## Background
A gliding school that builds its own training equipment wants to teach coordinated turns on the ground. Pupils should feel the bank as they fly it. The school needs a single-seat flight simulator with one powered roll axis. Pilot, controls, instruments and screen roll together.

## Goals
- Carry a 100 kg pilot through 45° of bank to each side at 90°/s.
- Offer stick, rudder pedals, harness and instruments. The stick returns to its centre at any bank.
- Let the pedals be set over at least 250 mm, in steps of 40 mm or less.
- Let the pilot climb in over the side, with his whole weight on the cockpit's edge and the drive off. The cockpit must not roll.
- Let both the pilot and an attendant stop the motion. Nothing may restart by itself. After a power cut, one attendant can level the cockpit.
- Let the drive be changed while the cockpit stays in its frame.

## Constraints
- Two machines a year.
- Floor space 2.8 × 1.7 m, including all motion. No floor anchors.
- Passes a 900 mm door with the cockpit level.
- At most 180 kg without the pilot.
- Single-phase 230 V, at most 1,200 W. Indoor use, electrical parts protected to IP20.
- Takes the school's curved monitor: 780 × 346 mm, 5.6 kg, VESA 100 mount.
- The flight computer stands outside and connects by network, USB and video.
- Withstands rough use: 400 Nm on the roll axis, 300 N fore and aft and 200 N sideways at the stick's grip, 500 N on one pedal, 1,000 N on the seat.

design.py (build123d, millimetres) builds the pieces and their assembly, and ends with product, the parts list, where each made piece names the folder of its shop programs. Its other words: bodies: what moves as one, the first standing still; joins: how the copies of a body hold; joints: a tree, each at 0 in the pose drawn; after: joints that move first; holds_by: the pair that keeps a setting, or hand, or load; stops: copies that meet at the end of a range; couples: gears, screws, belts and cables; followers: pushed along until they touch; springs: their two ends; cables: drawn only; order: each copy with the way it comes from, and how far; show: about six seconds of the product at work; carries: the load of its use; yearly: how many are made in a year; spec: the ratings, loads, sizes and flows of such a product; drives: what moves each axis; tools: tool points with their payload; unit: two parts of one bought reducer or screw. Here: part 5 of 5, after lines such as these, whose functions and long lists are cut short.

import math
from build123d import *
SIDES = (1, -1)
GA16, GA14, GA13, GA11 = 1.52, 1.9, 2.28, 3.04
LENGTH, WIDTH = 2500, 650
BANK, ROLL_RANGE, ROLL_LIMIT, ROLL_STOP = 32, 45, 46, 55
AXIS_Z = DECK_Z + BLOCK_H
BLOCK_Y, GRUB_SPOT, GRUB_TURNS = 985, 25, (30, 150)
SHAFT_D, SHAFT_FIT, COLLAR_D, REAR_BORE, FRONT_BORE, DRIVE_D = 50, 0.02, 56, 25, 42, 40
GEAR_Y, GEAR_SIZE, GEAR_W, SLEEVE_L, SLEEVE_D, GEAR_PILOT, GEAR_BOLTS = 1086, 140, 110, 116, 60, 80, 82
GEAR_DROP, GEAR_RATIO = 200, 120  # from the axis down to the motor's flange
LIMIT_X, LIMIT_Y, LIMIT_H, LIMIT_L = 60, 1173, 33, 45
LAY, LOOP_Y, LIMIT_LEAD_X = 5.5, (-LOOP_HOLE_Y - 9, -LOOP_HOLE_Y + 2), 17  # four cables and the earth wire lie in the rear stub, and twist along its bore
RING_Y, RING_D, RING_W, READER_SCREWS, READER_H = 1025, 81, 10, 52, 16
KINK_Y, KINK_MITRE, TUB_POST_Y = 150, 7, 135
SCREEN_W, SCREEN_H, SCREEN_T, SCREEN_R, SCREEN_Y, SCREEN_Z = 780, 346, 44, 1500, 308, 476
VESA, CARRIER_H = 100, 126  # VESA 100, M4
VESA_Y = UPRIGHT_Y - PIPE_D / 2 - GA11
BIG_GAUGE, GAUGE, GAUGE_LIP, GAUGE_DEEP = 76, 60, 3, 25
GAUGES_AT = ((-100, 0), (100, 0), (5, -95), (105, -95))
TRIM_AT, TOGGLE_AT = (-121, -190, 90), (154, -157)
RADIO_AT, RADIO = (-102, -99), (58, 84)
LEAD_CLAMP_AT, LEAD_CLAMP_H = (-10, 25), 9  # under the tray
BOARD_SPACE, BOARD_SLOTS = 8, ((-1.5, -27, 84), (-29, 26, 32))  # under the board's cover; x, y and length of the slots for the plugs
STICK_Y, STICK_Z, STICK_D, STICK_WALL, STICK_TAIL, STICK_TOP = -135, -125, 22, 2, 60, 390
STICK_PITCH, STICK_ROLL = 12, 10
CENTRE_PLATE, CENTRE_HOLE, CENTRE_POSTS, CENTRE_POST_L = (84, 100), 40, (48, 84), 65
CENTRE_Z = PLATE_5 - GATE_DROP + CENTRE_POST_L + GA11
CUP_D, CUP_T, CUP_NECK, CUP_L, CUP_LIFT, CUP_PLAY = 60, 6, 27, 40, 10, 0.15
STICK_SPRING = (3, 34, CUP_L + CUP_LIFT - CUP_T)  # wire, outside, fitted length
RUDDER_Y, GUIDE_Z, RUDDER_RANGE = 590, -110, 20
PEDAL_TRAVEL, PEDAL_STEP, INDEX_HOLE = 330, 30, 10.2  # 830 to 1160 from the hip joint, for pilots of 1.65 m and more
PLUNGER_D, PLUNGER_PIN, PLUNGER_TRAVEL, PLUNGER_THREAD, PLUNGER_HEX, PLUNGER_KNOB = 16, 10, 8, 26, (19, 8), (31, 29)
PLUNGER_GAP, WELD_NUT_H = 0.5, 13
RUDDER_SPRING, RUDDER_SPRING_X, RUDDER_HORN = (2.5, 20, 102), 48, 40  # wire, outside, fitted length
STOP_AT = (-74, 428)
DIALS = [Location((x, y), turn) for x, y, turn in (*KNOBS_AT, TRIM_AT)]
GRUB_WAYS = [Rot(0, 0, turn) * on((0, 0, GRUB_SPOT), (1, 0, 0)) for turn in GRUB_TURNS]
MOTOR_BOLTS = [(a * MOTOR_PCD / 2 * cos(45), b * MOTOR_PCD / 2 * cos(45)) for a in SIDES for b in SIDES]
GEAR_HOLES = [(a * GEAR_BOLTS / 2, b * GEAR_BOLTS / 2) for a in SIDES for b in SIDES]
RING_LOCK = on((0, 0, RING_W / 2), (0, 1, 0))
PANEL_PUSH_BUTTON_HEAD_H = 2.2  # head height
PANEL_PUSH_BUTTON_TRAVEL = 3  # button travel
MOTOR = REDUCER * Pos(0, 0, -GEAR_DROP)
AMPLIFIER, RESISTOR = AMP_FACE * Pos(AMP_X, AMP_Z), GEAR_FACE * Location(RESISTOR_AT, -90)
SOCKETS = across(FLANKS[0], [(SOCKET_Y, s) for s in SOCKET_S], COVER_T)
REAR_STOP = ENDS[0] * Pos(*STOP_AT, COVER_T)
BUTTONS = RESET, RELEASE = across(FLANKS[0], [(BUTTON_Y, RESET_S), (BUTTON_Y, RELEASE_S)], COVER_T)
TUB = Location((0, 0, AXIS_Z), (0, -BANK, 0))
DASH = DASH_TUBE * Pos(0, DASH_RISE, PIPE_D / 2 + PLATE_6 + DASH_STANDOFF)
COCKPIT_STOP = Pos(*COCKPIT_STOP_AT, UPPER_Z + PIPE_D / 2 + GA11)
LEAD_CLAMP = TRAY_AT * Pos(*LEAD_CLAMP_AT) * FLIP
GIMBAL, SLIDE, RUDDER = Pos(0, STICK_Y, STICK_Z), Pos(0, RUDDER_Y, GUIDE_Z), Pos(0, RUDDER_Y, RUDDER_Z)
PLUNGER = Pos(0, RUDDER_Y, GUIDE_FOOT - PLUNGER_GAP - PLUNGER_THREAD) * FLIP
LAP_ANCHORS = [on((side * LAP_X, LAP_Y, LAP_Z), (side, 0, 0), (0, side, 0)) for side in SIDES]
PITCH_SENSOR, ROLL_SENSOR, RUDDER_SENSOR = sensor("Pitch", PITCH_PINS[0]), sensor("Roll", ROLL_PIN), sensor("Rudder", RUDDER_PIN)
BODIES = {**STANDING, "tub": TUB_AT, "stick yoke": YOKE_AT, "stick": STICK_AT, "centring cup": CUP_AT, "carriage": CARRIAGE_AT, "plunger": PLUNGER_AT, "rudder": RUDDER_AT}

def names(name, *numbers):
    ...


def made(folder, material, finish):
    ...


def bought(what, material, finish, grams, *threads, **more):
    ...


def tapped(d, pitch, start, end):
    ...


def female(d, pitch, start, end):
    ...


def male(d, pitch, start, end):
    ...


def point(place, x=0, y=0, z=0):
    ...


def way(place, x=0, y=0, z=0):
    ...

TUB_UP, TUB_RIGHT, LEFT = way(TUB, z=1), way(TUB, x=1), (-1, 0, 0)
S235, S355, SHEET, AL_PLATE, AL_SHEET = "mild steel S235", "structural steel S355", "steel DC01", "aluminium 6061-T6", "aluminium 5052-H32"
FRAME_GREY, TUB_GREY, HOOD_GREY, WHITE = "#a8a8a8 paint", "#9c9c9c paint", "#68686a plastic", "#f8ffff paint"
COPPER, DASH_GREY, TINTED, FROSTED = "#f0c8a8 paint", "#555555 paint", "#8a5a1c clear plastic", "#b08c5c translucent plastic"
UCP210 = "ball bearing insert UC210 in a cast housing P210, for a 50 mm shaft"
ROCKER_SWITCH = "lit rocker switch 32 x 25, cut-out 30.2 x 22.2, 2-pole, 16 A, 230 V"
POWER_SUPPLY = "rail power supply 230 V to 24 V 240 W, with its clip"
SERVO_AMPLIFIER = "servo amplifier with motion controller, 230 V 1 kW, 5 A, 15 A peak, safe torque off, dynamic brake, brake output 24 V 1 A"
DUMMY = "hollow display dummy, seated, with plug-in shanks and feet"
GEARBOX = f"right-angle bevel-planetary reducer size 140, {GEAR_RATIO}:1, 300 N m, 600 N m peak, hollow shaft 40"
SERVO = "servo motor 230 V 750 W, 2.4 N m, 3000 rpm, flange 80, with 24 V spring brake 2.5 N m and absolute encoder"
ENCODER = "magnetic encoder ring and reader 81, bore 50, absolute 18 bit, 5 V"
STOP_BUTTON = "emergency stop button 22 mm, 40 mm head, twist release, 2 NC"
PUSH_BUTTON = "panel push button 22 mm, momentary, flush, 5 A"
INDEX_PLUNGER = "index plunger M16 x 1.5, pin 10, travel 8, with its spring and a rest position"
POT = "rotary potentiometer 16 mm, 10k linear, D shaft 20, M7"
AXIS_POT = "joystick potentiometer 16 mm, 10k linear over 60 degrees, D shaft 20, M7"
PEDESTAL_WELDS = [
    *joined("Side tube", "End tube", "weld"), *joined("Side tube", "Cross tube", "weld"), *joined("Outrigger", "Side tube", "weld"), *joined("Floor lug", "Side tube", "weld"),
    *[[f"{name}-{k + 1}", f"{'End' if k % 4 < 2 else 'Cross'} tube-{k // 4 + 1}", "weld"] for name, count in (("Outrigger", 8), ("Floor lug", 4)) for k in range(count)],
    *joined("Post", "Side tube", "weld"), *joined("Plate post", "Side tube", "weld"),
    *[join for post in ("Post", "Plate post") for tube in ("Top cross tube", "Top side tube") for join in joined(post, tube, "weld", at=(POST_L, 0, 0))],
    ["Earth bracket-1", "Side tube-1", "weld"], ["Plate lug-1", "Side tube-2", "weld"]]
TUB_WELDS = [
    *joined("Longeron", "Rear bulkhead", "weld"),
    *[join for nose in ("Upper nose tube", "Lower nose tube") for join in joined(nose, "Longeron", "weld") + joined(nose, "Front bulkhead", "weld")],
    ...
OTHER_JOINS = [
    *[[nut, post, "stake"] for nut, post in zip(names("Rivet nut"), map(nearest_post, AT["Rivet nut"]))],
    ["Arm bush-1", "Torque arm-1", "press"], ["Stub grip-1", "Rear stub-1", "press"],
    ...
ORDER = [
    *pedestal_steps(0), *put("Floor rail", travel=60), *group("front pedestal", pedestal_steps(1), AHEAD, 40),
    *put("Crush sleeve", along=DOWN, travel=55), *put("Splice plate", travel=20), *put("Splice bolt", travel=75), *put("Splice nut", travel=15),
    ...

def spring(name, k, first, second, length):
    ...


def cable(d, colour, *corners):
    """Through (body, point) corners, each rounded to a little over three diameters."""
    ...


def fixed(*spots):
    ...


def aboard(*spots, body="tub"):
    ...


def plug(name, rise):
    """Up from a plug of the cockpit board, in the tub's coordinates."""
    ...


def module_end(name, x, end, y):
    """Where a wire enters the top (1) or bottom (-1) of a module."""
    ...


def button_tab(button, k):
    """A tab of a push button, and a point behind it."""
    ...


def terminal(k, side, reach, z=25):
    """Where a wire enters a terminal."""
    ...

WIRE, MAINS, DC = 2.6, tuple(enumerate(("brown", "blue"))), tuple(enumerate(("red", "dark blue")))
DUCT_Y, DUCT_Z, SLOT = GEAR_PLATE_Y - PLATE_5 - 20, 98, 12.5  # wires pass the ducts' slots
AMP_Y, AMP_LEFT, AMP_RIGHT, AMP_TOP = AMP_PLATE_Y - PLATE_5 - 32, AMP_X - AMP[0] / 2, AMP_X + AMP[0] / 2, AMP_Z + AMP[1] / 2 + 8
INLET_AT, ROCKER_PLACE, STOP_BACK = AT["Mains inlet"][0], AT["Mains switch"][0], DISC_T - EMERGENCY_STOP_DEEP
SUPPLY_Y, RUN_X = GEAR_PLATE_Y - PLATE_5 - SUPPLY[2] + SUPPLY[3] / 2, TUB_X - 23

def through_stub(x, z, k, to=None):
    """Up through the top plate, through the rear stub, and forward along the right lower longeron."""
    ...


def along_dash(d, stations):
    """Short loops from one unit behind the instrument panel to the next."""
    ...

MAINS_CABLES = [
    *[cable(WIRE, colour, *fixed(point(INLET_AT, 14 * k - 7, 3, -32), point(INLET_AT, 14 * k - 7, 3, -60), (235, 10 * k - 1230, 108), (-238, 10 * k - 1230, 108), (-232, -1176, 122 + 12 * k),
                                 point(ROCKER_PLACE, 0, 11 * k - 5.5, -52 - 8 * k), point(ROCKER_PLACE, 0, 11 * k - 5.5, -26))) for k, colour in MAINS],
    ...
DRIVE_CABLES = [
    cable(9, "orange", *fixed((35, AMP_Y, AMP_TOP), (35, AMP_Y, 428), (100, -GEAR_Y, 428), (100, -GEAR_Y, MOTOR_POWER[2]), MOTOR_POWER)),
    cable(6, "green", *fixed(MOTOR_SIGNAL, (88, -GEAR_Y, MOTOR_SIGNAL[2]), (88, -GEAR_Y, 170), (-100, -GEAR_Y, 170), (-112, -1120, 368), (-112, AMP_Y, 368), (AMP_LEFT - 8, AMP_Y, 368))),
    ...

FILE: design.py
CONTROL_CABLES = [
    *[cable(WIRE, colour, *fixed(module_end("Power supply", -175 + 10 * k, 1, SUPPLY_Y), (-175 + 10 * k, SUPPLY_Y, 390), (-175 + 10 * k, -1165, 390), *terminal(14 - k, 1, 22 + 6 * k, 17)[::-1])) for k, colour in DC],
    *[cable(WIRE, colour, *fixed(*terminal(3 - k, 1, 18), (-215 - 6 * k, -1110, 165), (-215 - 6 * k, -1050, 112), (10 * k - 197, -1050, 112), module_end("Safety relay", 10 * k - 197, -1, -1050))) for k, colour in DC],
    *[cable(WIRE, colour, *fixed(*terminal(4 - 3 * k, -1, 14), (AMP_LEFT - 16, AMP_Y, 156 - 10 * k), (AMP_LEFT, AMP_Y, 156 - 10 * k))) for k, colour in DC],
    cable(WIRE, "dark blue", *fixed(module_end("Safety relay", -16 * SLOT, -1, DUCT_Y), (-16 * SLOT, DUCT_Y, DUCT_Z), (-13 * SLOT, DUCT_Y, DUCT_Z), module_end("Contactor", -13 * SLOT, -1, DUCT_Y))),
    # the contactor's coil is fed through the resistor's thermal switch
    *[cable(WIRE, "red", *fixed(module_end(name, x, 1, DUCT_Y + 10), (x, DUCT_Y + 10, 268 - 6 * k), point(RESISTOR, 47 + 6 * k, 10 * k - 50, 10), point(RESISTOR, 20, 10 * k - 50, 10)))
      for k, (name, x) in enumerate((("Safety relay", -187), ("Contactor", -165)))],
    # reset loop: relay, button, the contactor's mirror contact, relay
    *[cable(WIRE, "violet", *fixed(module_end(name, x, 1, -1030), (x, -1030, 262 - 6 * k), (125 + 6 * k, -1030, 262 - 6 * k), (125 + 6 * k, -1105, 330), *button_tab(RESET, 1 - k)[::-1]))
      for k, (name, x) in enumerate((("Safety relay", -198), ("Contactor", -155)))],
    cable(WIRE, "violet", *fixed(module_end("Contactor", -165, 1, -1003), (-165, -1003, 258), (-187, -1003, 258), module_end("Safety relay", -187, 1, -1003))),
    # brake release: the battery is kept charged, and the button switches the brake over to it
    *[cable(WIRE, colour, *fixed(module_end("Safety relay", SLOT * (k - 16), -1, DUCT_Y + 8), (SLOT * (k - 16), DUCT_Y + 8, DUCT_Z + 5 * k - 3), (SLOT * (6 - k), DUCT_Y + 8, DUCT_Z + 5 * k - 3),
                                 module_end("Standby battery", SLOT * (6 - k), -1, DUCT_Y + 8))) for k, colour in DC],
    cable(WIRE, "red", *fixed(module_end("Standby battery", 150, 1, -1020), (150, -1020, 280), *button_tab(RELEASE, 1)[::-1])),
    cable(WIRE, "dark blue", *fixed(module_end("Standby battery", 140, 1, -1020), (140, -1020, 280), (112, -1130, 422), (46, AMP_Y, 422), (46, AMP_Y, AMP_TOP))),
    cable(4, "grey", *fixed(*button_tab(RELEASE, -0.5), (112, -1134, 434), (54, AMP_Y, 434), (54, AMP_Y, AMP_TOP))),
    cable(5, "grey", *fixed(module_end("Safety relay", -192, 1, -1020), (-192, -1020, 262), (-192, -1100, 262), (-125, -1120, 300), (-125, AMP_Y, 300), (AMP_LEFT - 8, AMP_Y, 300))),
    cable(5, "yellow", *fixed(module_end("Safety relay", -192, 1, -1042), (-192, -1042, 250), (-180, -1125, 250), (-150, -1125, 414),
                              point(REAR_STOP, -5, -14, STOP_BACK - 35), point(REAR_STOP, -5, -14, STOP_BACK)))]

STOP_IN, STOP_OUT = (point(COCKPIT_STOP, 5 * end, 14 * end, STOP_BACK) for end in SIDES)
BUCKLE_LEAD = point(LAP_ANCHORS[0], 17, 87.5, 14)
SCREEN_FOOT = SCREEN_Z - SCREEN_H / 2
TUB_CABLES = [
    cable(5, "yellow", *fixed(point(REAR_STOP, 5, 14, STOP_BACK), (STOP_AT[0] + 5, LOOP_Y[1], STOP_AT[1] + 14), (-LAY, LOOP_Y[1], STOP_AT[1] + 14)), *through_stub(-LAY, -LAY, 3, STOP_IN[1]),
          *aboard((RUN_X, STOP_IN[1], -20), (*STOP_IN[:2], 30), STOP_IN)),
    cable(5, "yellow", *aboard(STOP_OUT, (*STOP_OUT[:2], 10), (RUN_X - 9, -400, -115), (*BUCKLE_LEAD[:2], -115), BUCKLE_LEAD)),
    cable(6.5, "black", *fixed(*terminal(15, 1, 24, 28), (-125, LOOP_Y[0], 398), (-40, LOOP_Y[0], 398), (-LAY, LOOP_Y[0], 430)), *through_stub(-LAY, LAY, 1), *aboard((RUN_X, TUB_POST_Y + 28, 165), *plug("supply", 45)[::-1])),
    cable(4.5, "black", *fixed(point(SOCKETS[1], z=-28), point(SOCKETS[1], z=-62), (160, -1156, 330), (160, -1156, 454), (40, -1168, 454), (LAY, LOOP_Y[1], 454)), *through_stub(LAY, -LAY, 2),
          *aboard((RUN_X, TUB_POST_Y + 19, 127), (150, plug("USB", 0)[0][1], 127), plug("USB", 4)[1])),
    cable(6, "grey", *fixed(point(SOCKETS[0], z=-28), point(SOCKETS[0], z=-70), (150, -1192, 330), (150, -1192, 436), (LAY, LOOP_Y[0], 436)), *through_stub(LAY, LAY, 0),
          *aboard((RUN_X, TUB_POST_Y + 37, 60), (195, 315, 130), (195, 315, SCREEN_FOOT))),
    cable(4, "grey", *aboard(*plug("monitor", 30), (202, 333, 150), (202, 333, SCREEN_FOOT)))]


def lugs(name, reach):
    pot = (PITCH_SENSOR[0] | ROLL_SENSOR[0] | RUDDER_SENSOR[0])[f"{name} pot"][0]
    return point(pot, 0, -17.5, -3.5), point(pot, 0, -17.5, -3.5 - reach)


GAUGE_CHAIN = [(*spot, GA11 - GAUGE_DEEP) for spot in (GAUGES_AT[2], GAUGES_AT[3], GAUGES_AT[1], (0, 0), GAUGES_AT[0])] + [(*RADIO_AT, GA11 - 28)]
DIAL_CHAIN = [point(DIALS[k], 0, -16, -3.75) for k in (1, 3, 0, 2)] + [(*TOGGLE_AT, -11)]
SIGNAL_CABLES = [
    cable(3, "black", *aboard(*lugs("Roll", 22), body="stick yoke"), *aboard((45, -212, -95), (RUN_X - 9, -195, -150), (RUN_X - 9, 137, -150), (RUN_X - 9, 137, 142), *plug("roll", 22)[::-1])),
    cable(3, "black", *aboard(*lugs("Pitch", 40), (RUN_X - 14, STICK_Y, -160), (RUN_X - 14, 141, -160), (RUN_X - 14, 141, 138), *plug("pitch", 18)[::-1])),
    # a coiled lead, which follows the carriage
    cable(4, "black", *aboard(*lugs("Rudder", 40), body="rudder"), *aboard((0, 400, 45), *[point(LEAD_CLAMP, 0, y, LEAD_CLAMP_H / 2) for y in (-40, 30)], (100, 160, 100), (100, 146, 138), *plug("rudder", 18)[::-1])),
    cable(3, "black", *aboard(*plug("gauges", 46), point(DASH, -7, -95, GA11 - GAUGE_DEEP))),
    cable(3, "black", *aboard(*plug("dials", 28), point(DASH, DIAL_CHAIN[0][0] - 4, DIAL_CHAIN[0][1], -34), point(DASH, DIAL_CHAIN[0][0] - 4, *DIAL_CHAIN[0][1:]))),
    cable(2.6, "black", *aboard(*plug("dials", 18), (-105, 137, 138), point(DASH, *DIAL_CHAIN[1][:2], -56), point(DASH, *DIAL_CHAIN[1]))),
    *along_dash(3, [((x + 6, y + 6, z), b) for (x, y, z), b in zip(GAUGE_CHAIN, GAUGE_CHAIN[1:])]),
    *along_dash(2.6, [(DIAL_CHAIN[a], DIAL_CHAIN[b]) for a, b in ((0, 2), (2, 3), (3, 4))]),
    *along_dash(2.6, [(point(DIALS[2], 5, -16, -3.75), (TOGGLE_AT[0], TOGGLE_AT[1] + 4, -11))])]

# Rails
#   230 V, 5.2 A: inlet with its 10 A fuse, mains switch, breaker C10, filter; from there to the power supply, and through the contactor to the amplifier. Cores 1.5 mm2.
#   24 V, 10 A: power supply to the bridged terminals (grey plus, blue 0 V); from there to the safety relay, the standby battery's charger, the amplifier's logic and brake output,
#     and the cockpit (2 x 1.5 mm2, fused 4 A on the board).
#   24 V, 2 A, without mains: standby battery to the release button; it feeds the brake and nothing else.
#   5 V, 2 A: converter on the cockpit board; gauges and radio. The monitor takes 24 V, 2.5 A from the board.
#     The board's controller and the potentiometers take it through a diode, so that USB feeds only these while the mains are off.
#   Earth: inlet to a lug of its own on the pedestal; a second lug to the amplifier's earth bar, and from there to filter, power supply, motor and tub; a third to the mounting plate.
# Drives and sensors
#   Roll motor, 4.2 A, 4.8 A at its peak: the amplifier's U, V, W; orange cable 4 x 1.5 mm2. Its brake, 24 V 0.5 A: the amplifier's brake output; a pair in the same cable.
#   Motor encoder: the amplifier's feedback input; green cable. Front encoder: its second feedback input; grey cable inside the right floor rail.
#   Two limit switches: the amplifier's quick-stop inputs; their own black leads.
#   Braking resistor: the amplifier's chopper; two white cores. Its thermal switch lies in the contactor's coil line, two red cores, and cuts the amplifier off the mains.
#   Stop buttons, rear and cockpit, and the belt's buckle switch: two channels in series to the safety relay; yellow cables 4 x 0.5 mm2.
#     The relay drops the amplifier's enable and the contactor, and the brake falls in.
#   Reset button: the relay's monitored reset input, in series with the contactor's mirror contact; violet cores.
#     The relay closes only when this button is pressed and let go, and only if the contactor has dropped; freeing a stop button or closing the belt starts nothing.
#   Release button: while it is held, it switches the brake from the amplifier's output to the standby battery; grey cable.
#     The amplifier's dynamic brake shorts the motor, so that a banked tub only creeps, and a helper levels it to let the pilot out.
#   Stick and rudder potentiometers, dials and the start toggle: inputs of the cockpit board; gauges and radio: its I2C bus. There is no fan.
#   The flight computer stands outside: network to the amplifier, USB to the board, video to the monitor.
CABLES = MAINS_CABLES + DRIVE_CABLES + CONTROL_CABLES + TUB_CABLES + SIGNAL_CABLES

PILOT_KG, PILOT_AT = 100, point(TUB, 0, -490, 170)

product = {
    "name": "Single-seat flight simulator with a roll axis",
    "yearly": 2,
    "pieces": {
        "Floor rail": made("floor_rail", S235, FRAME_GREY),
        "Side tube": made("side_tube", S235, FRAME_GREY),
        "End tube": made("end_tube", S235, FRAME_GREY),
        "Cross tube": made("cross_tube", S235, FRAME_GREY),
        "Outrigger": made("outrigger", S235, FRAME_GREY),
        "Floor lug": made("floor_lug", S235, FRAME_GREY),
        "Pedestal floor": made("pedestal_floor", AL_SHEET, "aluminium"),
        "Floor screw": {"bought": "ISO7380 M4x8"},
        "Levelling foot": bought("steel levelling foot M10 x 40, plate 40, 150 kg", "zinc steel", "zinc steel", 88, male(10, 1.5, 0, 40)),
        "Foot nut": {"bought": "ISO4032 M10"},
        "Splice plate": made("splice_plate", S235, FRAME_GREY),
        "Splice bolt": {"bought": "ISO4017 M8x70", "finish": "zinc steel"},
        "Splice nut": {"bought": "ISO7040 M8", "finish": "zinc steel"},
        "Crush sleeve": bought("spacer sleeve 8.4 x 12 x 49.5, steel", "zinc steel", "zinc steel", 22),
        "Grommet": bought("rubber grommet, hole 14, bore 10, wall 2", "rubber", "black rubber", 1),
        "Post": made("post", S235, FRAME_GREY),
        "Plate post": made("plate_post", S235, FRAME_GREY),
        "Top cross tube": made("top_cross_tube", S235, FRAME_GREY),
        "Top side tube": made("top_side_tube", S235, FRAME_GREY),
        "Rear top plate": made("rear_top_plate", AL_PLATE, COPPER),
        "Front top plate": made("front_top_plate", AL_PLATE, COPPER),
        "Deck sleeve": bought("spacer sleeve 8.4 x 12 x 48, steel", "zinc steel", "zinc steel", 21),
        "Deck grommet": bought("rubber grommet, hole 14, bore 10, wall 12.7", "rubber", "black rubber", 2),
        "Cable grip": bought("split cable grommet with strain relief, 48 x 30, seven cables", "rubber", "black rubber", 24),
        "Top plate screw": {"bought": "ISO4762 M8x75"},
        "Top plate nut": {"bought": "ISO7040 M8"},
        "Stop cover": made("stop_cover", "PC", TINTED),
        "End cover": made("end_cover", "PC", TINTED),
        "Switch cover": made("switch_cover", "PC", TINTED),
        "Left cover": made("side_cover", "PC", TINTED),
        "Right cover": made("side_cover", "PC", FROSTED),
        "Forward cover": made("end_cover", "PC", FROSTED),
        "Socket cover": made("socket_cover", "PC", FROSTED),
        "Rivet nut": bought("rivet nut M4 with a flat head, as set in a 2 mm wall, steel", "zinc steel", "zinc steel", 1.4, female(4, 0.7, -3.5, -8), set=True),
        "Cover screw": {"bought": "ISO7380 M4x12", "finish": "zinc steel"},
        "Inner hood": made("inner_hood", "PA12", HOOD_GREY),
        "Middle hood": made("middle_hood", "PA12", HOOD_GREY),
        "Outer hood": made("outer_hood", "PA12", HOOD_GREY),
        "Hood screw": {"bought": "ISO4762 M5x30"},
        "Stub guard": made("stub_guard", SHEET, "zinc steel"),
        "Guard screw": {"bought": "ISO7380 M4x12"},
        "Pillow block": bought(UCP210, "cast iron", "green paint", 2449),
        "Bearing ring": bought(UCP210, "bearing steel 100Cr6", "bright steel", 351, *[tapped(10, 1.5, point(grub, z=SHAFT_D / 2 - 1), point(grub, z=62.5 / 2)) for grub in GRUB_WAYS]),
        "Ring grub screw": {"bought": "ISO4026 M10x8"},
        "Block washer": {"bought": "ISO7089 M16"},
        "Block bolt": {"bought": "ISO4017 M16x50"},
        "Block nut": bought("press-in nut M16 with a knurled collar, for a hole of 18.5, steel", "zinc steel", "zinc steel", 32, female(16, 2, -4, 13)),
        "Reducer case": bought(GEARBOX, "aluminium", "dark grey paint", 8000, *[tapped(6, 1, (x, y, -GEAR_DROP), (x, y, 14 - GEAR_DROP)) for x, y in MOTOR_BOLTS],
                               *[tapped(8, 1.25, (x, GEAR_W / 2, z), (x, GEAR_W / 2 - 18, z)) for x, z in GEAR_HOLES]),
        "Reducer output": bought(GEARBOX, "steel", "bright steel", 1400),
        "Reducer input": bought(GEARBOX, "steel", "bright steel", 600),
        "Motor case": bought(SERVO, "aluminium", "light grey paint", 2400),
        "Motor shaft": bought(SERVO, "steel", "bright steel", 1080),
        "Motor screw": {"bought": "ISO4762 M6x20"},
        "Torque arm": made("torque_arm", S235, "zinc steel"),
        "Arm screw": {"bought": "ISO4017 M8x25"},
        "Arm bush": bought("rubber-metal bush 16 x 32 x 40 in steel sleeves, 2.5 kN steady, 7 kN peak", "steel", "blackened steel", 95),
        "Arm pin": {"bought": "ISO4762 M16x65"},
        "Torque anchor": made("torque_anchor", AL_PLATE, "aluminium"),
        "Anchor screw": {"bought": "ISO4762 M8x45"},
        "Buffer": bought("conical polyurethane stop buffer 40 x 40, 90 Shore A, 10 kN, stud M8 x 12", "polyurethane rubber", "black rubber", 68, male(8, 1.25, 0, -12)),
        "Limit bracket": made("limit_bracket", SHEET, "zinc steel"),
        "Limit screw": {"bought": "ISO7380 M4x12"},
        "Limit switch": bought("inductive limit switch M12 x 1, 24 V, NC, range 4", "nickel brass", "nickel", 25, male(12, 1, 0, LIMIT_L)),
        "Limit nut": bought("sensor nut M12 x 1", "nickel brass", "nickel", 4, female(12, 1, 0, 4)),
        "Encoder reader": bought(ENCODER, "aluminium", "black plastic", 25),
        "Encoder ring": bought(ENCODER, "stainless steel", "bright steel", 240, tapped(5, 0.8, point(RING_LOCK, z=SHAFT_D / 2 - 0.5), point(RING_LOCK, z=RING_D / 2))),
        "Encoder set screw": {"bought": "ISO4026 M5x12"},
        "Reader screw": {"bought": "ISO7380 M4x12"},
        "Mounting plate": made("mounting_plate", AL_SHEET, "aluminium"),
        "Mounting screw": {"bought": "ISO7380 M4x16"},
        "Upper rail": bought("top-hat rail 35 x 7.5, 130 long", "zinc steel", "zinc steel", 45),
        "Lower rail": bought("top-hat rail 35 x 7.5, 430 long", "zinc steel", "zinc steel", 146),
        "Terminal rail": bought("top-hat rail 35 x 7.5, 150 long", "zinc steel", "zinc steel", 51),
        "Rail screw": {"bought": "ISO7380 M4x6"},
        "Power supply": bought(POWER_SUPPLY, "aluminium", "light grey paint", 900),
        "Supply terminals": bought(POWER_SUPPLY, "PA6", "light grey plastic", 20),
        "Safety relay": bought("two-channel safety relay 24 V with monitored manual reset, 3 contacts 6 A, plug-in terminals, with its clip", "PC", "#c8c020 plastic", 200),
        "Contactor": bought("contactor 230 V 12 A, coil 24 V, mirror contacts, push-in terminals, with its clip", "PA6", "#303030 plastic", 480),
        "Circuit breaker": bought("circuit breaker 2-pole 230 V C10, push-in terminals, with its clip", "PA6", "light grey plastic", 230),
        "Mains filter": bought("mains filter 230 V 10 A, push-in terminals, with its clip", "PA6", "light grey plastic", 320),
        "Standby battery": bought("standby supply 24 V 2 A with charger, fuse and sealed lead battery 0.8 Ah, push-in terminals, with its clip", "PC", "light grey plastic", 1000),
        "Braking resistor": bought("braking resistor 72 ohm 100 W with thermal switch", "aluminium", "aluminium", 220),
        "Resistor screw": {"bought": "ISO7380 M4x6"},
        "Top duct": bought("slotted wiring duct 40 x 40 with lid, self-adhesive, 280 long", "PVC", "light grey plastic", 95),
        "Side duct": bought("slotted wiring duct 25 x 40 with lid, self-adhesive, 112 long", "PVC", "light grey plastic", 32),
        "Bottom duct": bought("slotted wiring duct 25 x 40 with lid, self-adhesive, 480 long", "PVC", "light grey plastic", 135),
        "Long floor duct": bought("slotted wiring duct 40 x 58 with lid, self-adhesive, 326 long", "PVC", "light grey plastic", 140),
        "Short floor duct": bought("slotted wiring duct 40 x 58 with lid, self-adhesive, 80 long", "PVC", "light grey plastic", 35),
        "Plate lug": made("plate_lug", S235, FRAME_GREY),
        "Earth bracket": made("earth_bracket", S235, FRAME_GREY),
        "Amplifier plate": made("amplifier_plate", AL_SHEET, FRAME_GREY),
        "Amplifier plate screw": {"bought": "ISO7380 M5x10"},
        "Amplifier": bought(SERVO_AMPLIFIER, "aluminium", "#dcdcd8 paint", 2200),
        "Amplifier terminals": bought(SERVO_AMPLIFIER, "PA6", "light grey plastic", 25),
        "Amplifier screw": {"bought": "ISO7380 M4x6"},
        "Grey terminal": bought("terminal block 6 mm2, grey, with its clip", "PA6", "grey plastic", 14),
        "Blue terminal": bought("terminal block 6 mm2, blue, with its clip", "PA6", "#2820c0 plastic", 14),
        "Earth lug": bought("ring terminal M4, 2.5 mm2", "copper", "tin", 1),
        "Earth washer": bought("toothed lock washer DIN 6797 A 4.3", "zinc steel", "zinc steel", 0.1),
        "Earth screw": {"bought": "ISO7380 M4x6"},
        "Switch plate": made("switch_plate", "PA12", "black plastic"),
        "Mains switch": bought(ROCKER_SWITCH, "pa66", "black plastic", 12),
        "Mains rocker": bought(ROCKER_SWITCH, "pc", "#f08010 plastic", 4),
        "Switch screw": {"bought": "ISO7380 M4x12", "finish": "zinc steel"},
        "Switch nut": {"bought": "ISO10511 M4"},
        "Mains inlet": bought("IEC appliance inlet C14, 10 A, with fuse, snap-in, 3 mm panel", "pa6", "black plastic", 17),
        "Video socket": bought("panel feed-through socket M22, DisplayPort", "PA6", "black plastic", 18, male(22, 1.5, -0.5, -16)),
        "USB socket": bought("panel feed-through socket M22, USB", "PA6", "black plastic", 18, male(22, 1.5, -0.5, -16)),
        "Network socket": bought("panel feed-through socket M22, RJ45", "PA6", "black plastic", 18, male(22, 1.5, -0.5, -16)),
        "Socket nut": bought("ring nut M22 x 1.5", "PA6", "grey plastic", 4, female(22, 1.5, 0, 6)),
        "Rear stop disc": bought("yellow legend disc 60 for a 22 mm stop button", "PC", "#d8d800 plastic", 3),
        "Rear stop body": bought(STOP_BUTTON, "PA6", "#d8d800 plastic", 14, male(22, 1.5, -0.5, -13)),
        "Rear stop head": bought(STOP_BUTTON, "PA6", "#a80c18 plastic", 14),
        "Rear stop nut": bought(STOP_BUTTON, "PA6", "grey plastic", 4, female(22, 1.5, -8, -2)),
        "Rear stop contacts": bought(STOP_BUTTON, "PA6", "grey plastic", 28),
        "Reset button body": bought(PUSH_BUTTON, "stainless steel 304", "stainless steel", 28.8, male(22, 1, 0, -16)),
        "Reset button": bought(PUSH_BUTTON, "stainless steel 304", "#2050c0 paint", 4.8),
        "Reset button nut": bought(PUSH_BUTTON, "nickel brass", "nickel", 5, female(22, 1, -2, -5)),
        "Release button body": bought(PUSH_BUTTON, "stainless steel 304", "stainless steel", 28.8, male(22, 1, 0, -16)),
        "Release button": bought(PUSH_BUTTON, "stainless steel 304", "stainless steel", 4.8),
        "Release button nut": bought(PUSH_BUTTON, "nickel brass", "nickel", 5, female(22, 1, -2, -5)),
        "Rear bulkhead": made("rear_bulkhead", S355, TUB_GREY),
        "Front bulkhead": made("front_bulkhead", S355, TUB_GREY),
        "Longeron": made("longeron", S355, TUB_GREY),
        "Upper nose tube": made("upper_nose_tube", S355, TUB_GREY),
        "Lower nose tube": made("lower_nose_tube", S355, TUB_GREY),
        "Tub post": made("tub_post", S355, TUB_GREY),
        "Brace": made("brace", S355, TUB_GREY),
        "Tub cross tube": made("tub_cross_tube", S355, TUB_GREY),
        "Side strap": made("side_strap", S355, TUB_GREY),
        "Slung tube": made("slung_tube", S355, TUB_GREY),
        "Monitor upright": made("monitor_upright", S355, TUB_GREY),
        "Pedal guide": made("pedal_guide", AL_PLATE, "aluminium"),
        "Guide plug": bought("ribbed end plug for square tube 30 x 4, grey", "HDPE", "#9c9c9c plastic", 4),
        "Guide screw": {"bought": "ISO4762 M6x10"},
        "Guide stop screw": {"bought": "ISO4762 M6x40"},
        "Guide stop nut": {"bought": "ISO7040 M6"},
        "Monitor carrier": made("monitor_carrier", S235, TUB_GREY),
        "Seat box": made("seat_box", S235, TUB_GREY),
        "Seat stay": made("seat_stay", S235, TUB_GREY),
        "Stay tab": made("stay_tab", S235, TUB_GREY),
        "Dash tab": made("dash_tab", S235, TUB_GREY),
        "Stop tab": made("stop_tab", S235, TUB_GREY),
        "Board tray": made("board_tray", S235, TUB_GREY),
        "Lead clamp": bought("self-adhesive cable clamp 19 x 19, for a 4 mm lead", "pa66", "black plastic", 1.5),
        "Stick base": made("stick_base", S235, TUB_GREY),
        "Belt anchor": made("belt_anchor", S235, TUB_GREY),
        "Guide end": made("guide_end", S235, TUB_GREY),
        "Carriage sleeve": made("carriage_sleeve", S235, TUB_GREY),
        "Glide bush": bought("telescope glide bush for square tubes 40 x 2 and 30, with two snap pips, acetal", "acetal (POM)", "black plastic", 16),
        "Pedal carriage": made("pedal_carriage", S235, TUB_GREY),
        "Rudder stop": made("rudder_stop", S235, TUB_GREY),
        "Tube plug": bought("ribbed end plug for round tube 20 x 3, grey", "HDPE", "#9c9c9c plastic", 1.2),
        "Carriage plug": bought("ribbed end plug for square tube 30 x 4, grey", "HDPE", "#9c9c9c plastic", 4),
        "Bar plug": bought("ribbed end plug for square tube 30 x 4, grey", "HDPE", "#9c9c9c plastic", 4),
        "Weld nut": bought("hexagon weld nut DIN 929 M16 x 1.5", "mild steel S235", TUB_GREY, 29, female(16, 1.5, 0, WELD_NUT_H)),
        "Plunger lock nut": bought("thin hexagon nut ISO 8675 M16 x 1.5", "zinc steel", "zinc steel", 18, female(16, 1.5, 0, 8)),
        "Plunger body": bought(INDEX_PLUNGER, "steel", "blackened steel", 38, male(PLUNGER_D, 1.5, -1, -PLUNGER_THREAD)),
        "Plunger pin": bought(INDEX_PLUNGER, "steel", "black plastic", 38),
        "Belt reel": bought("self-locking reel with 47 mm lap belt and tongue, fixing M10", "steel", "black plastic", 560, female(10, 1.5, 0, -13)),
        "Belt buckle": bought("belt buckle on a stalk, with a two-pole switch 24 V that closes on the tongue, fixing M10", "steel", "black plastic", 220, female(10, 1.5, 0, -13)),
        "Belt bolt": {"bought": "ISO4017 M10x16"},
        "Stay bush": bought("weld-in spacer sleeve 10.5 x 16 x 30, steel", "mild steel S235", TUB_GREY, 27),
        "Shoulder reel": bought("self-locking reel with 47 mm shoulder strap and eye, fixing M10", "steel", "black plastic", 450, female(10, 1.5, 0, -13)),
        "Shoulder bolt": {"bought": "ISO4017 M10x40"},
        "Stub grip": bought("split cable grommet with strain relief, 25, five cables", "rubber", "black rubber", 7),
        "Cable tie": bought("nylon loom tie, 4.8 wide, closed round a 20 mm tube and five cables", "pa66", "black plastic", 1.45),
        "Tub earth lug": bought("ring terminal M4, 2.5 mm2", "copper", "tin", 1),
        "Tub earth washer": bought("toothed lock washer DIN 6797 A 4.3", "zinc steel", "zinc steel", 0.1),
        "Tub earth screw": {"bought": "ISO7380 M4x6"},
        "Rear stub": made("rear_stub", S355, "blackened steel"),
        "Front stub": made("front_stub", S355, "blackened steel"),
        "Stub flange": made("stub_flange", S355, "blackened steel"),
        "Stop arm": made("stop_arm", S355, "blackened steel"),
        "Strike pad": made("strike_pad", S355, "blackened steel"),
        "Flange screw": {"bought": "ISO4762 M8x18", "finish": "zinc steel"},
        "Key": bought("parallel key DIN 6885 A 12 x 8 x 110", "steel C45", "bright steel", 81),
        "Limit cam": made("limit_cam", S235, "zinc steel"),
        "Drive circlip": bought("shaft circlip DIN 471 40 x 1.75, groove 37.5 x 1.85", "spring steel", "blackened steel", 6, flexible=True),
        "Upper panel": made("upper_panel", AL_SHEET, WHITE),
        "Lower panel": made("lower_panel", AL_SHEET, WHITE),
        "Nose panel": made("nose_panel", AL_SHEET, WHITE),
        "Clip half": made("clip_half", "PA12", "black plastic"),
        "Double clip half": made("double_clip_half", "PA12", "black plastic"),
        "Clip screw": {"bought": "ISO7380 M4x16", "finish": "zinc steel"},
        "Clip nut": {"bought": "ISO10511 M4", "finish": "zinc steel"},
        "Seat shell": made("seat_shell", "plywood", "#34362e paint"),
        "Pan screw": {"bought": "ISO10642 M6x30"},
        "Back screw": {"bought": "ISO10642 M6x30"},
        "Seat nut": {"bought": "ISO7040 M6"},
        "Monitor": bought("curved monitor 21:9, 1500R, 24 V 60 W, VESA 100", "ABS", "#626262 plastic", 5600, *[tapped(4, 0.7, (a * VESA / 2, VESA_Y - SCREEN_Y, b * VESA / 2), (a * VESA / 2, VESA_Y - SCREEN_Y - 12, b * VESA / 2)) for a in SIDES for b in SIDES]),
        "Monitor screw": {"bought": "ISO7380 M4x12"},
        "Instrument panel": made("instrument_panel", AL_PLATE, DASH_GREY),
        "Dash standoff": bought("blind self-clinching standoff M5 x 16", "zinc steel", DASH_GREY, 3.4, female(5, 0.8, 6.1, 16)),
        "Dash screw": {"bought": "ISO7380 M5x12"},
        "Large gauge": bought("round display gauge 82, 5 V 0.2 A, I2C", "ABS", "#101010 plastic", 110, male(BIG_GAUGE, 2, -0.5, -16)),
        "Large gauge nut": bought("gauge ring nut M76 x 2", "PA6", "black plastic", 11, female(BIG_GAUGE, 2, 0, 8)),
        "Gauge": bought("round display gauge 66, 5 V 0.15 A, I2C", "ABS", "#101010 plastic", 75, male(GAUGE, 2, -0.5, -16)),
        "Gauge nut": bought("gauge ring nut M60 x 2", "PA6", "black plastic", 9, female(GAUGE, 2, 0, 8)),
        "Radio": bought("simulator radio head with two knobs, 5 V 0.1 A, I2C, snap-in", "ABS", "#101010 plastic", 120),
        "Dial pot": bought(POT, "zinc steel", "zinc steel", 6.5, male(7, 0.75, 1, 7)),
        "Dial pot shaft": bought(POT, "aluminium", "aluminium", 1.6),
        "Dial pot nut": bought("panel nut M7 x 0.75", "nickel brass", "nickel", 0.8, female(7, 0.75, 0, 2.5)),
        "Knob": bought("control knob 18, push-on, 6 mm D shaft", "ABS", "black plastic", 3),
        "Trim knob": bought("control knob 36, push-on, 6 mm D shaft", "ABS", "black plastic", 12),
        "Toggle switch": bought("miniature toggle switch 24 V 3 A, bush M6", "nickel brass", "black plastic", 5, male(6, 0.75, 0.5, 8.5)),
        "Toggle nut": bought("panel nut M6 x 0.75", "steel", "blackened steel", 0.5, female(6, 0.75, 0, 2)),
        "Cockpit stop disc": bought("yellow legend disc 60 for a 22 mm stop button", "PC", "#d8d800 plastic", 3),
        "Cockpit stop body": bought(STOP_BUTTON, "PA6", "#d8d800 plastic", 14, male(22, 1.5, -0.5, -13)),
        "Cockpit stop head": bought(STOP_BUTTON, "PA6", "#a80c18 plastic", 14),
        "Cockpit stop nut": bought(STOP_BUTTON, "PA6", "grey plastic", 4, female(22, 1.5, -8, -2)),
        "Cockpit stop contacts": bought(STOP_BUTTON, "PA6", "grey plastic", 28),
        "Board standoff": {"bought": "STANDOFF M3x8"},
        "Cockpit board": made("cockpit_board", "FR4", "green"),
        "Board spacer": bought("hexagon spacer M3 x 8, male and female, steel", "zinc steel", "zinc steel", 1.7, male(3, 0.5, 0, -6), female(3, 0.5, BOARD_SPACE, BOARD_SPACE - 5)),
        "Board cover": made("board_cover", "PC", TINTED),
        "Board screw": {"bought": "ISO7380 M3x6"},
        "Pitch bush": bought("flanged plain bush ISO 3547 8 x 10 x 5.5, flange 15, steel-backed bronze with PTFE, 250 MPa", "steel", "tin", 1.9),
        "Roll bush": bought("flanged plain bush ISO 3547 8 x 10 x 5.5, flange 15, steel-backed bronze with PTFE, 250 MPa", "steel", "tin", 1.9),
        "Rudder bush": bought("flanged plain bush 16 x 18 x 12, flange 24, plastic", "PA6", "dark grey plastic", 1.3),
        "Fixed spring post": bought("spring anchor post M4, 5 x 22, grooved", "stainless steel", "bright steel", 4, male(4, 0.7, 0, -5)),
        "Bar spring post": bought("spring anchor post M4, 5 x 22, grooved", "stainless steel", "bright steel", 4, male(4, 0.7, 0, -5)),
        "Stick spring": made("stick_spring", "spring steel", "bright steel"),
        "Rudder spring": made("rudder_spring", "spring steel", "bright steel"),
        "Pitch bridge": made("sensor_bridge", "PA12", "black plastic"),
        "Pitch bridge screw": {"bought": "ISO7380 M3x6"},
        "Pitch pot": bought(AXIS_POT, "zinc steel", "zinc steel", 6.5, male(7, 0.75, 1, 7)),
        "Pitch pot shaft": bought(AXIS_POT, "aluminium", "aluminium", 1.6),
        "Pitch pot nut": bought("panel nut M7 x 0.75", "nickel brass", "nickel", 0.8, female(7, 0.75, 0, 2.5)),
        "Pitch pot screw": {"bought": "ISO4026 M3x6"},
        "Roll bridge": made("sensor_bridge", "PA12", "black plastic"),
        "Roll bridge screw": {"bought": "ISO7380 M3x10"},
        "Roll pot": bought(AXIS_POT, "zinc steel", "zinc steel", 6.5, male(7, 0.75, 1, 7)),
        "Roll pot shaft": bought(AXIS_POT, "aluminium", "aluminium", 1.6),
        "Roll pot nut": bought("panel nut M7 x 0.75", "nickel brass", "nickel", 0.8, female(7, 0.75, 0, 2.5)),
        "Roll pot screw": {"bought": "ISO4026 M3x6"},
        "Rudder bridge": made("sensor_bridge", "PA12", "black plastic"),
        "Rudder bridge screw": {"bought": "ISO7380 M3x6"},
        "Rudder pot": bought(AXIS_POT, "zinc steel", "zinc steel", 6.5, male(7, 0.75, 1, 7)),
        "Rudder pot shaft": bought(AXIS_POT, "aluminium", "aluminium", 1.6),
        "Rudder pot nut": bought("panel nut M7 x 0.75", "nickel brass", "nickel", 0.8, female(7, 0.75, 0, 2.5)),
        "Rudder pot screw": {"bought": "ISO4026 M3x6"},
        "Stick yoke": made("stick_yoke", AL_PLATE, "aluminium"),
        "Pitch pin": made("pitch_pin", "stainless steel 303", "stainless steel"),
        "Yoke shim": bought("shim ring DIN 988 8 x 14 x 1", "steel", "bright steel", 0.8),
        "Roll pin": made("roll_pin", "stainless steel 303", "stainless steel"),
        "Yoke set screw": {"bought": "ISO4026 M4x6"},
        "Stick set screw": {"bought": "ISO4026 M4x6"},
        "Stick hub": made("stick_hub", "aluminium 7075-T6", "aluminium"),
        "Stick": made("stick", AL_PLATE, "aluminium"),
        "Stick screw": {"bought": "ISO7380 M5x16"},
        "Stick grip": made("stick_grip", "PA12", "#e82028 plastic"),
        "Centring post": bought("hexagon spacer M5 x 65, male and female, steel", "zinc steel", "zinc steel", 28, male(5, 0.8, 0, -8), female(5, 0.8, CENTRE_POST_L, CENTRE_POST_L - 10)),
        "Centring plate": made("centring_plate", "stainless steel 304", "stainless steel"),
        "Centring screw": {"bought": "ISO7380 M5x10"},
        "Centring cup": made("centring_cup", "acetal (POM)", "black plastic"),
        "Spring seat": bought("washer DIN 125 19 x 34 x 3", "zinc steel", "zinc steel", 14.7),
        "Rudder bar": made("rudder_bar", S235, TUB_GREY),
        "Rudder pin": made("rudder_pin", "stainless steel 303", "stainless steel"),
        "Rudder set screw": {"bought": "ISO4026 M4x8"},
        "Pedal": made("pedal", S235, TUB_GREY),
        "Heel cup": made("heel_cup", SHEET, TUB_GREY),
        "Pedal rib": made("pedal_rib", S235, TUB_GREY),
        "Rudder circlip": bought("shaft circlip DIN 471 16 x 1, groove 15.2 x 1.1", "spring steel", "blackened steel", 0.7, flexible=True),
        "Dummy": bought(DUMMY, "HDPE", "#f0f0ee plastic", 6400, prop=True),
        "Dummy shank": bought(DUMMY, "HDPE", "#f0f0ee plastic", 450, prop=True),
        "Dummy foot": bought(DUMMY, "HDPE", "#f0f0ee plastic", 350, prop=True),
    },

    "bodies": {body: [copy for name in table for copy in names(name)] for body, table in BODIES.items()},
    "joins": PEDESTAL_WELDS + TUB_WELDS + OTHER_JOINS,
    "joints": [
        {"name": "roll", "type": "hinge", "on": "frame", "moves": "tub", "at": [0, -BLOCK_Y, AXIS_Z], "axis": [0, 1, 0], "range": [BANK - ROLL_RANGE, BANK + ROLL_RANGE]},
        {"name": "motor", "type": "hinge", "on": "frame", "moves": "rotor", "at": point(MOTOR), "axis": [0, 0, 1]},
        {"name": "stick pitch", "type": "hinge", "on": "tub", "moves": "stick yoke", "at": point(TUB * GIMBAL), "axis": TUB_RIGHT, "range": [-STICK_PITCH, STICK_PITCH], "holds_by": "hand"},
        {"name": "stick roll", "type": "hinge", "on": "stick yoke", "moves": "stick", "at": point(TUB * GIMBAL), "axis": [0, 1, 0], "range": [-STICK_ROLL, STICK_ROLL], "holds_by": "hand"},
        {"name": "centring", "type": "slide", "on": "stick", "moves": "centring cup", "at": point(TUB * GIMBAL, z=CENTRE_Z), "axis": TUB_UP, "range": [0, CUP_LIFT]},
        {"name": "pedal reach", "type": "slide", "on": "tub", "moves": "carriage", "at": point(TUB * SLIDE), "axis": [0, 1, 0], "range": [-PEDAL_TRAVEL, 0],
         "after": {"plunger": PLUNGER_TRAVEL}, "holds_by": ["Plunger pin-1", "Pedal guide-1"]},
        {"name": "plunger", "type": "slide", "on": "carriage", "moves": "plunger", "at": point(TUB * PLUNGER), "axis": way(TUB, z=-1), "range": [0, PLUNGER_TRAVEL], "holds_by": ["Plunger body-1", "Plunger pin-1"]},
        {"name": "rudder", "type": "hinge", "on": "carriage", "moves": "rudder", "at": point(TUB * RUDDER), "axis": TUB_UP, "range": [-RUDDER_RANGE, RUDDER_RANGE], "holds_by": "hand"},
        *[{"name": name, "type": "slide", "on": "frame", "moves": name, "at": point(face, z=PANEL_PUSH_BUTTON_HEAD_H), "axis": way(face, z=-1), "range": [0, PANEL_PUSH_BUTTON_TRAVEL], "holds_by": "hand"}
          for name, face in zip(("reset", "release"), BUTTONS)]],
    "stops": [*[{"joint": joint, "at": end * angle, "between": pair} for end in SIDES for joint, angle, pair in (
                  ("stick pitch", STICK_PITCH, ["Stick hub-1", "Stick base-1"]), ("stick roll", STICK_ROLL, ["Stick hub-1", "Stick base-1"]), ("rudder", RUDDER_RANGE, ["Rudder bar-1", "Rudder stop-1"]))],
              {"joint": "centring", "at": 0, "between": ["Centring cup-1", "Centring plate-1"]}, {"joint": "centring", "at": CUP_LIFT, "between": ["Centring cup-1", "Spring seat-1"]},
              {"joint": "pedal reach", "at": -PEDAL_TRAVEL, "between": ["Glide bush-1", "Guide stop screw-1"]}, {"joint": "pedal reach", "at": 0, "between": ["Glide bush-2", "Guide stop screw-2"]}],
    "followers": [{"joint": "centring", "between": ["Centring cup-1", "Centring plate-1"], "toward": -1}],
    "couples": [{"follows": "motor", "drive": "roll", "ratio": GEAR_RATIO, "between": ["Reducer input-1", "Reducer output-1"], "unit": True}],
    "drives": [{"joint": "roll", "by": ["Motor case-1", "Motor shaft-1"], "rated": 200, "peak": 280, "speed": 90, "brake": True}],
    "tools": [{"on": "Seat shell-1", "at": PILOT_AT, "payload_kg": PILOT_KG}],
    "springs": [spring("Stick spring", 1, "centring cup", "stick", STICK_SPRING[2]), *[spring("Rudder spring", k, "rudder", "carriage", RUDDER_SPRING[2]) for k in (1, 2)]],
    "cables": CABLES,
    "carries": [{"on": ["Seat shell-1"], "newtons": 1000}],
    "order": ORDER,
    "show": [{"move": {"stick roll": STICK_ROLL, "rudder": -10}, "seconds": 0.4},
             {"move": {"roll": BANK + ROLL_RANGE}, "seconds": 1.6},
             {"move": {"stick roll": 0, "rudder": 0, "stick pitch": 8}, "seconds": 0.5},
             {"move": {"stick roll": -STICK_ROLL, "rudder": 10, "stick pitch": 0}, "seconds": 0.5},
             {"move": {"roll": BANK - ROLL_RANGE}, "seconds": 1.8},
             {"move": {"roll": BANK, "stick roll": 0, "rudder": 0}, "seconds": 1.2}],
    "spec": {"size": [LENGTH, None, None],
             "grams": 149800,
             "volts": 230, "watts": 1200, "ip": 20,
             "mates": [["Monitor carrier-1", "VESA 100"]],
             "loads": [{"joint": "roll", "newton_metres": 400}, {"joint": "stick pitch", "newtons": 300}, {"joint": "stick roll", "newtons": 200}, {"joint": "rudder", "newtons": 500}]},
}
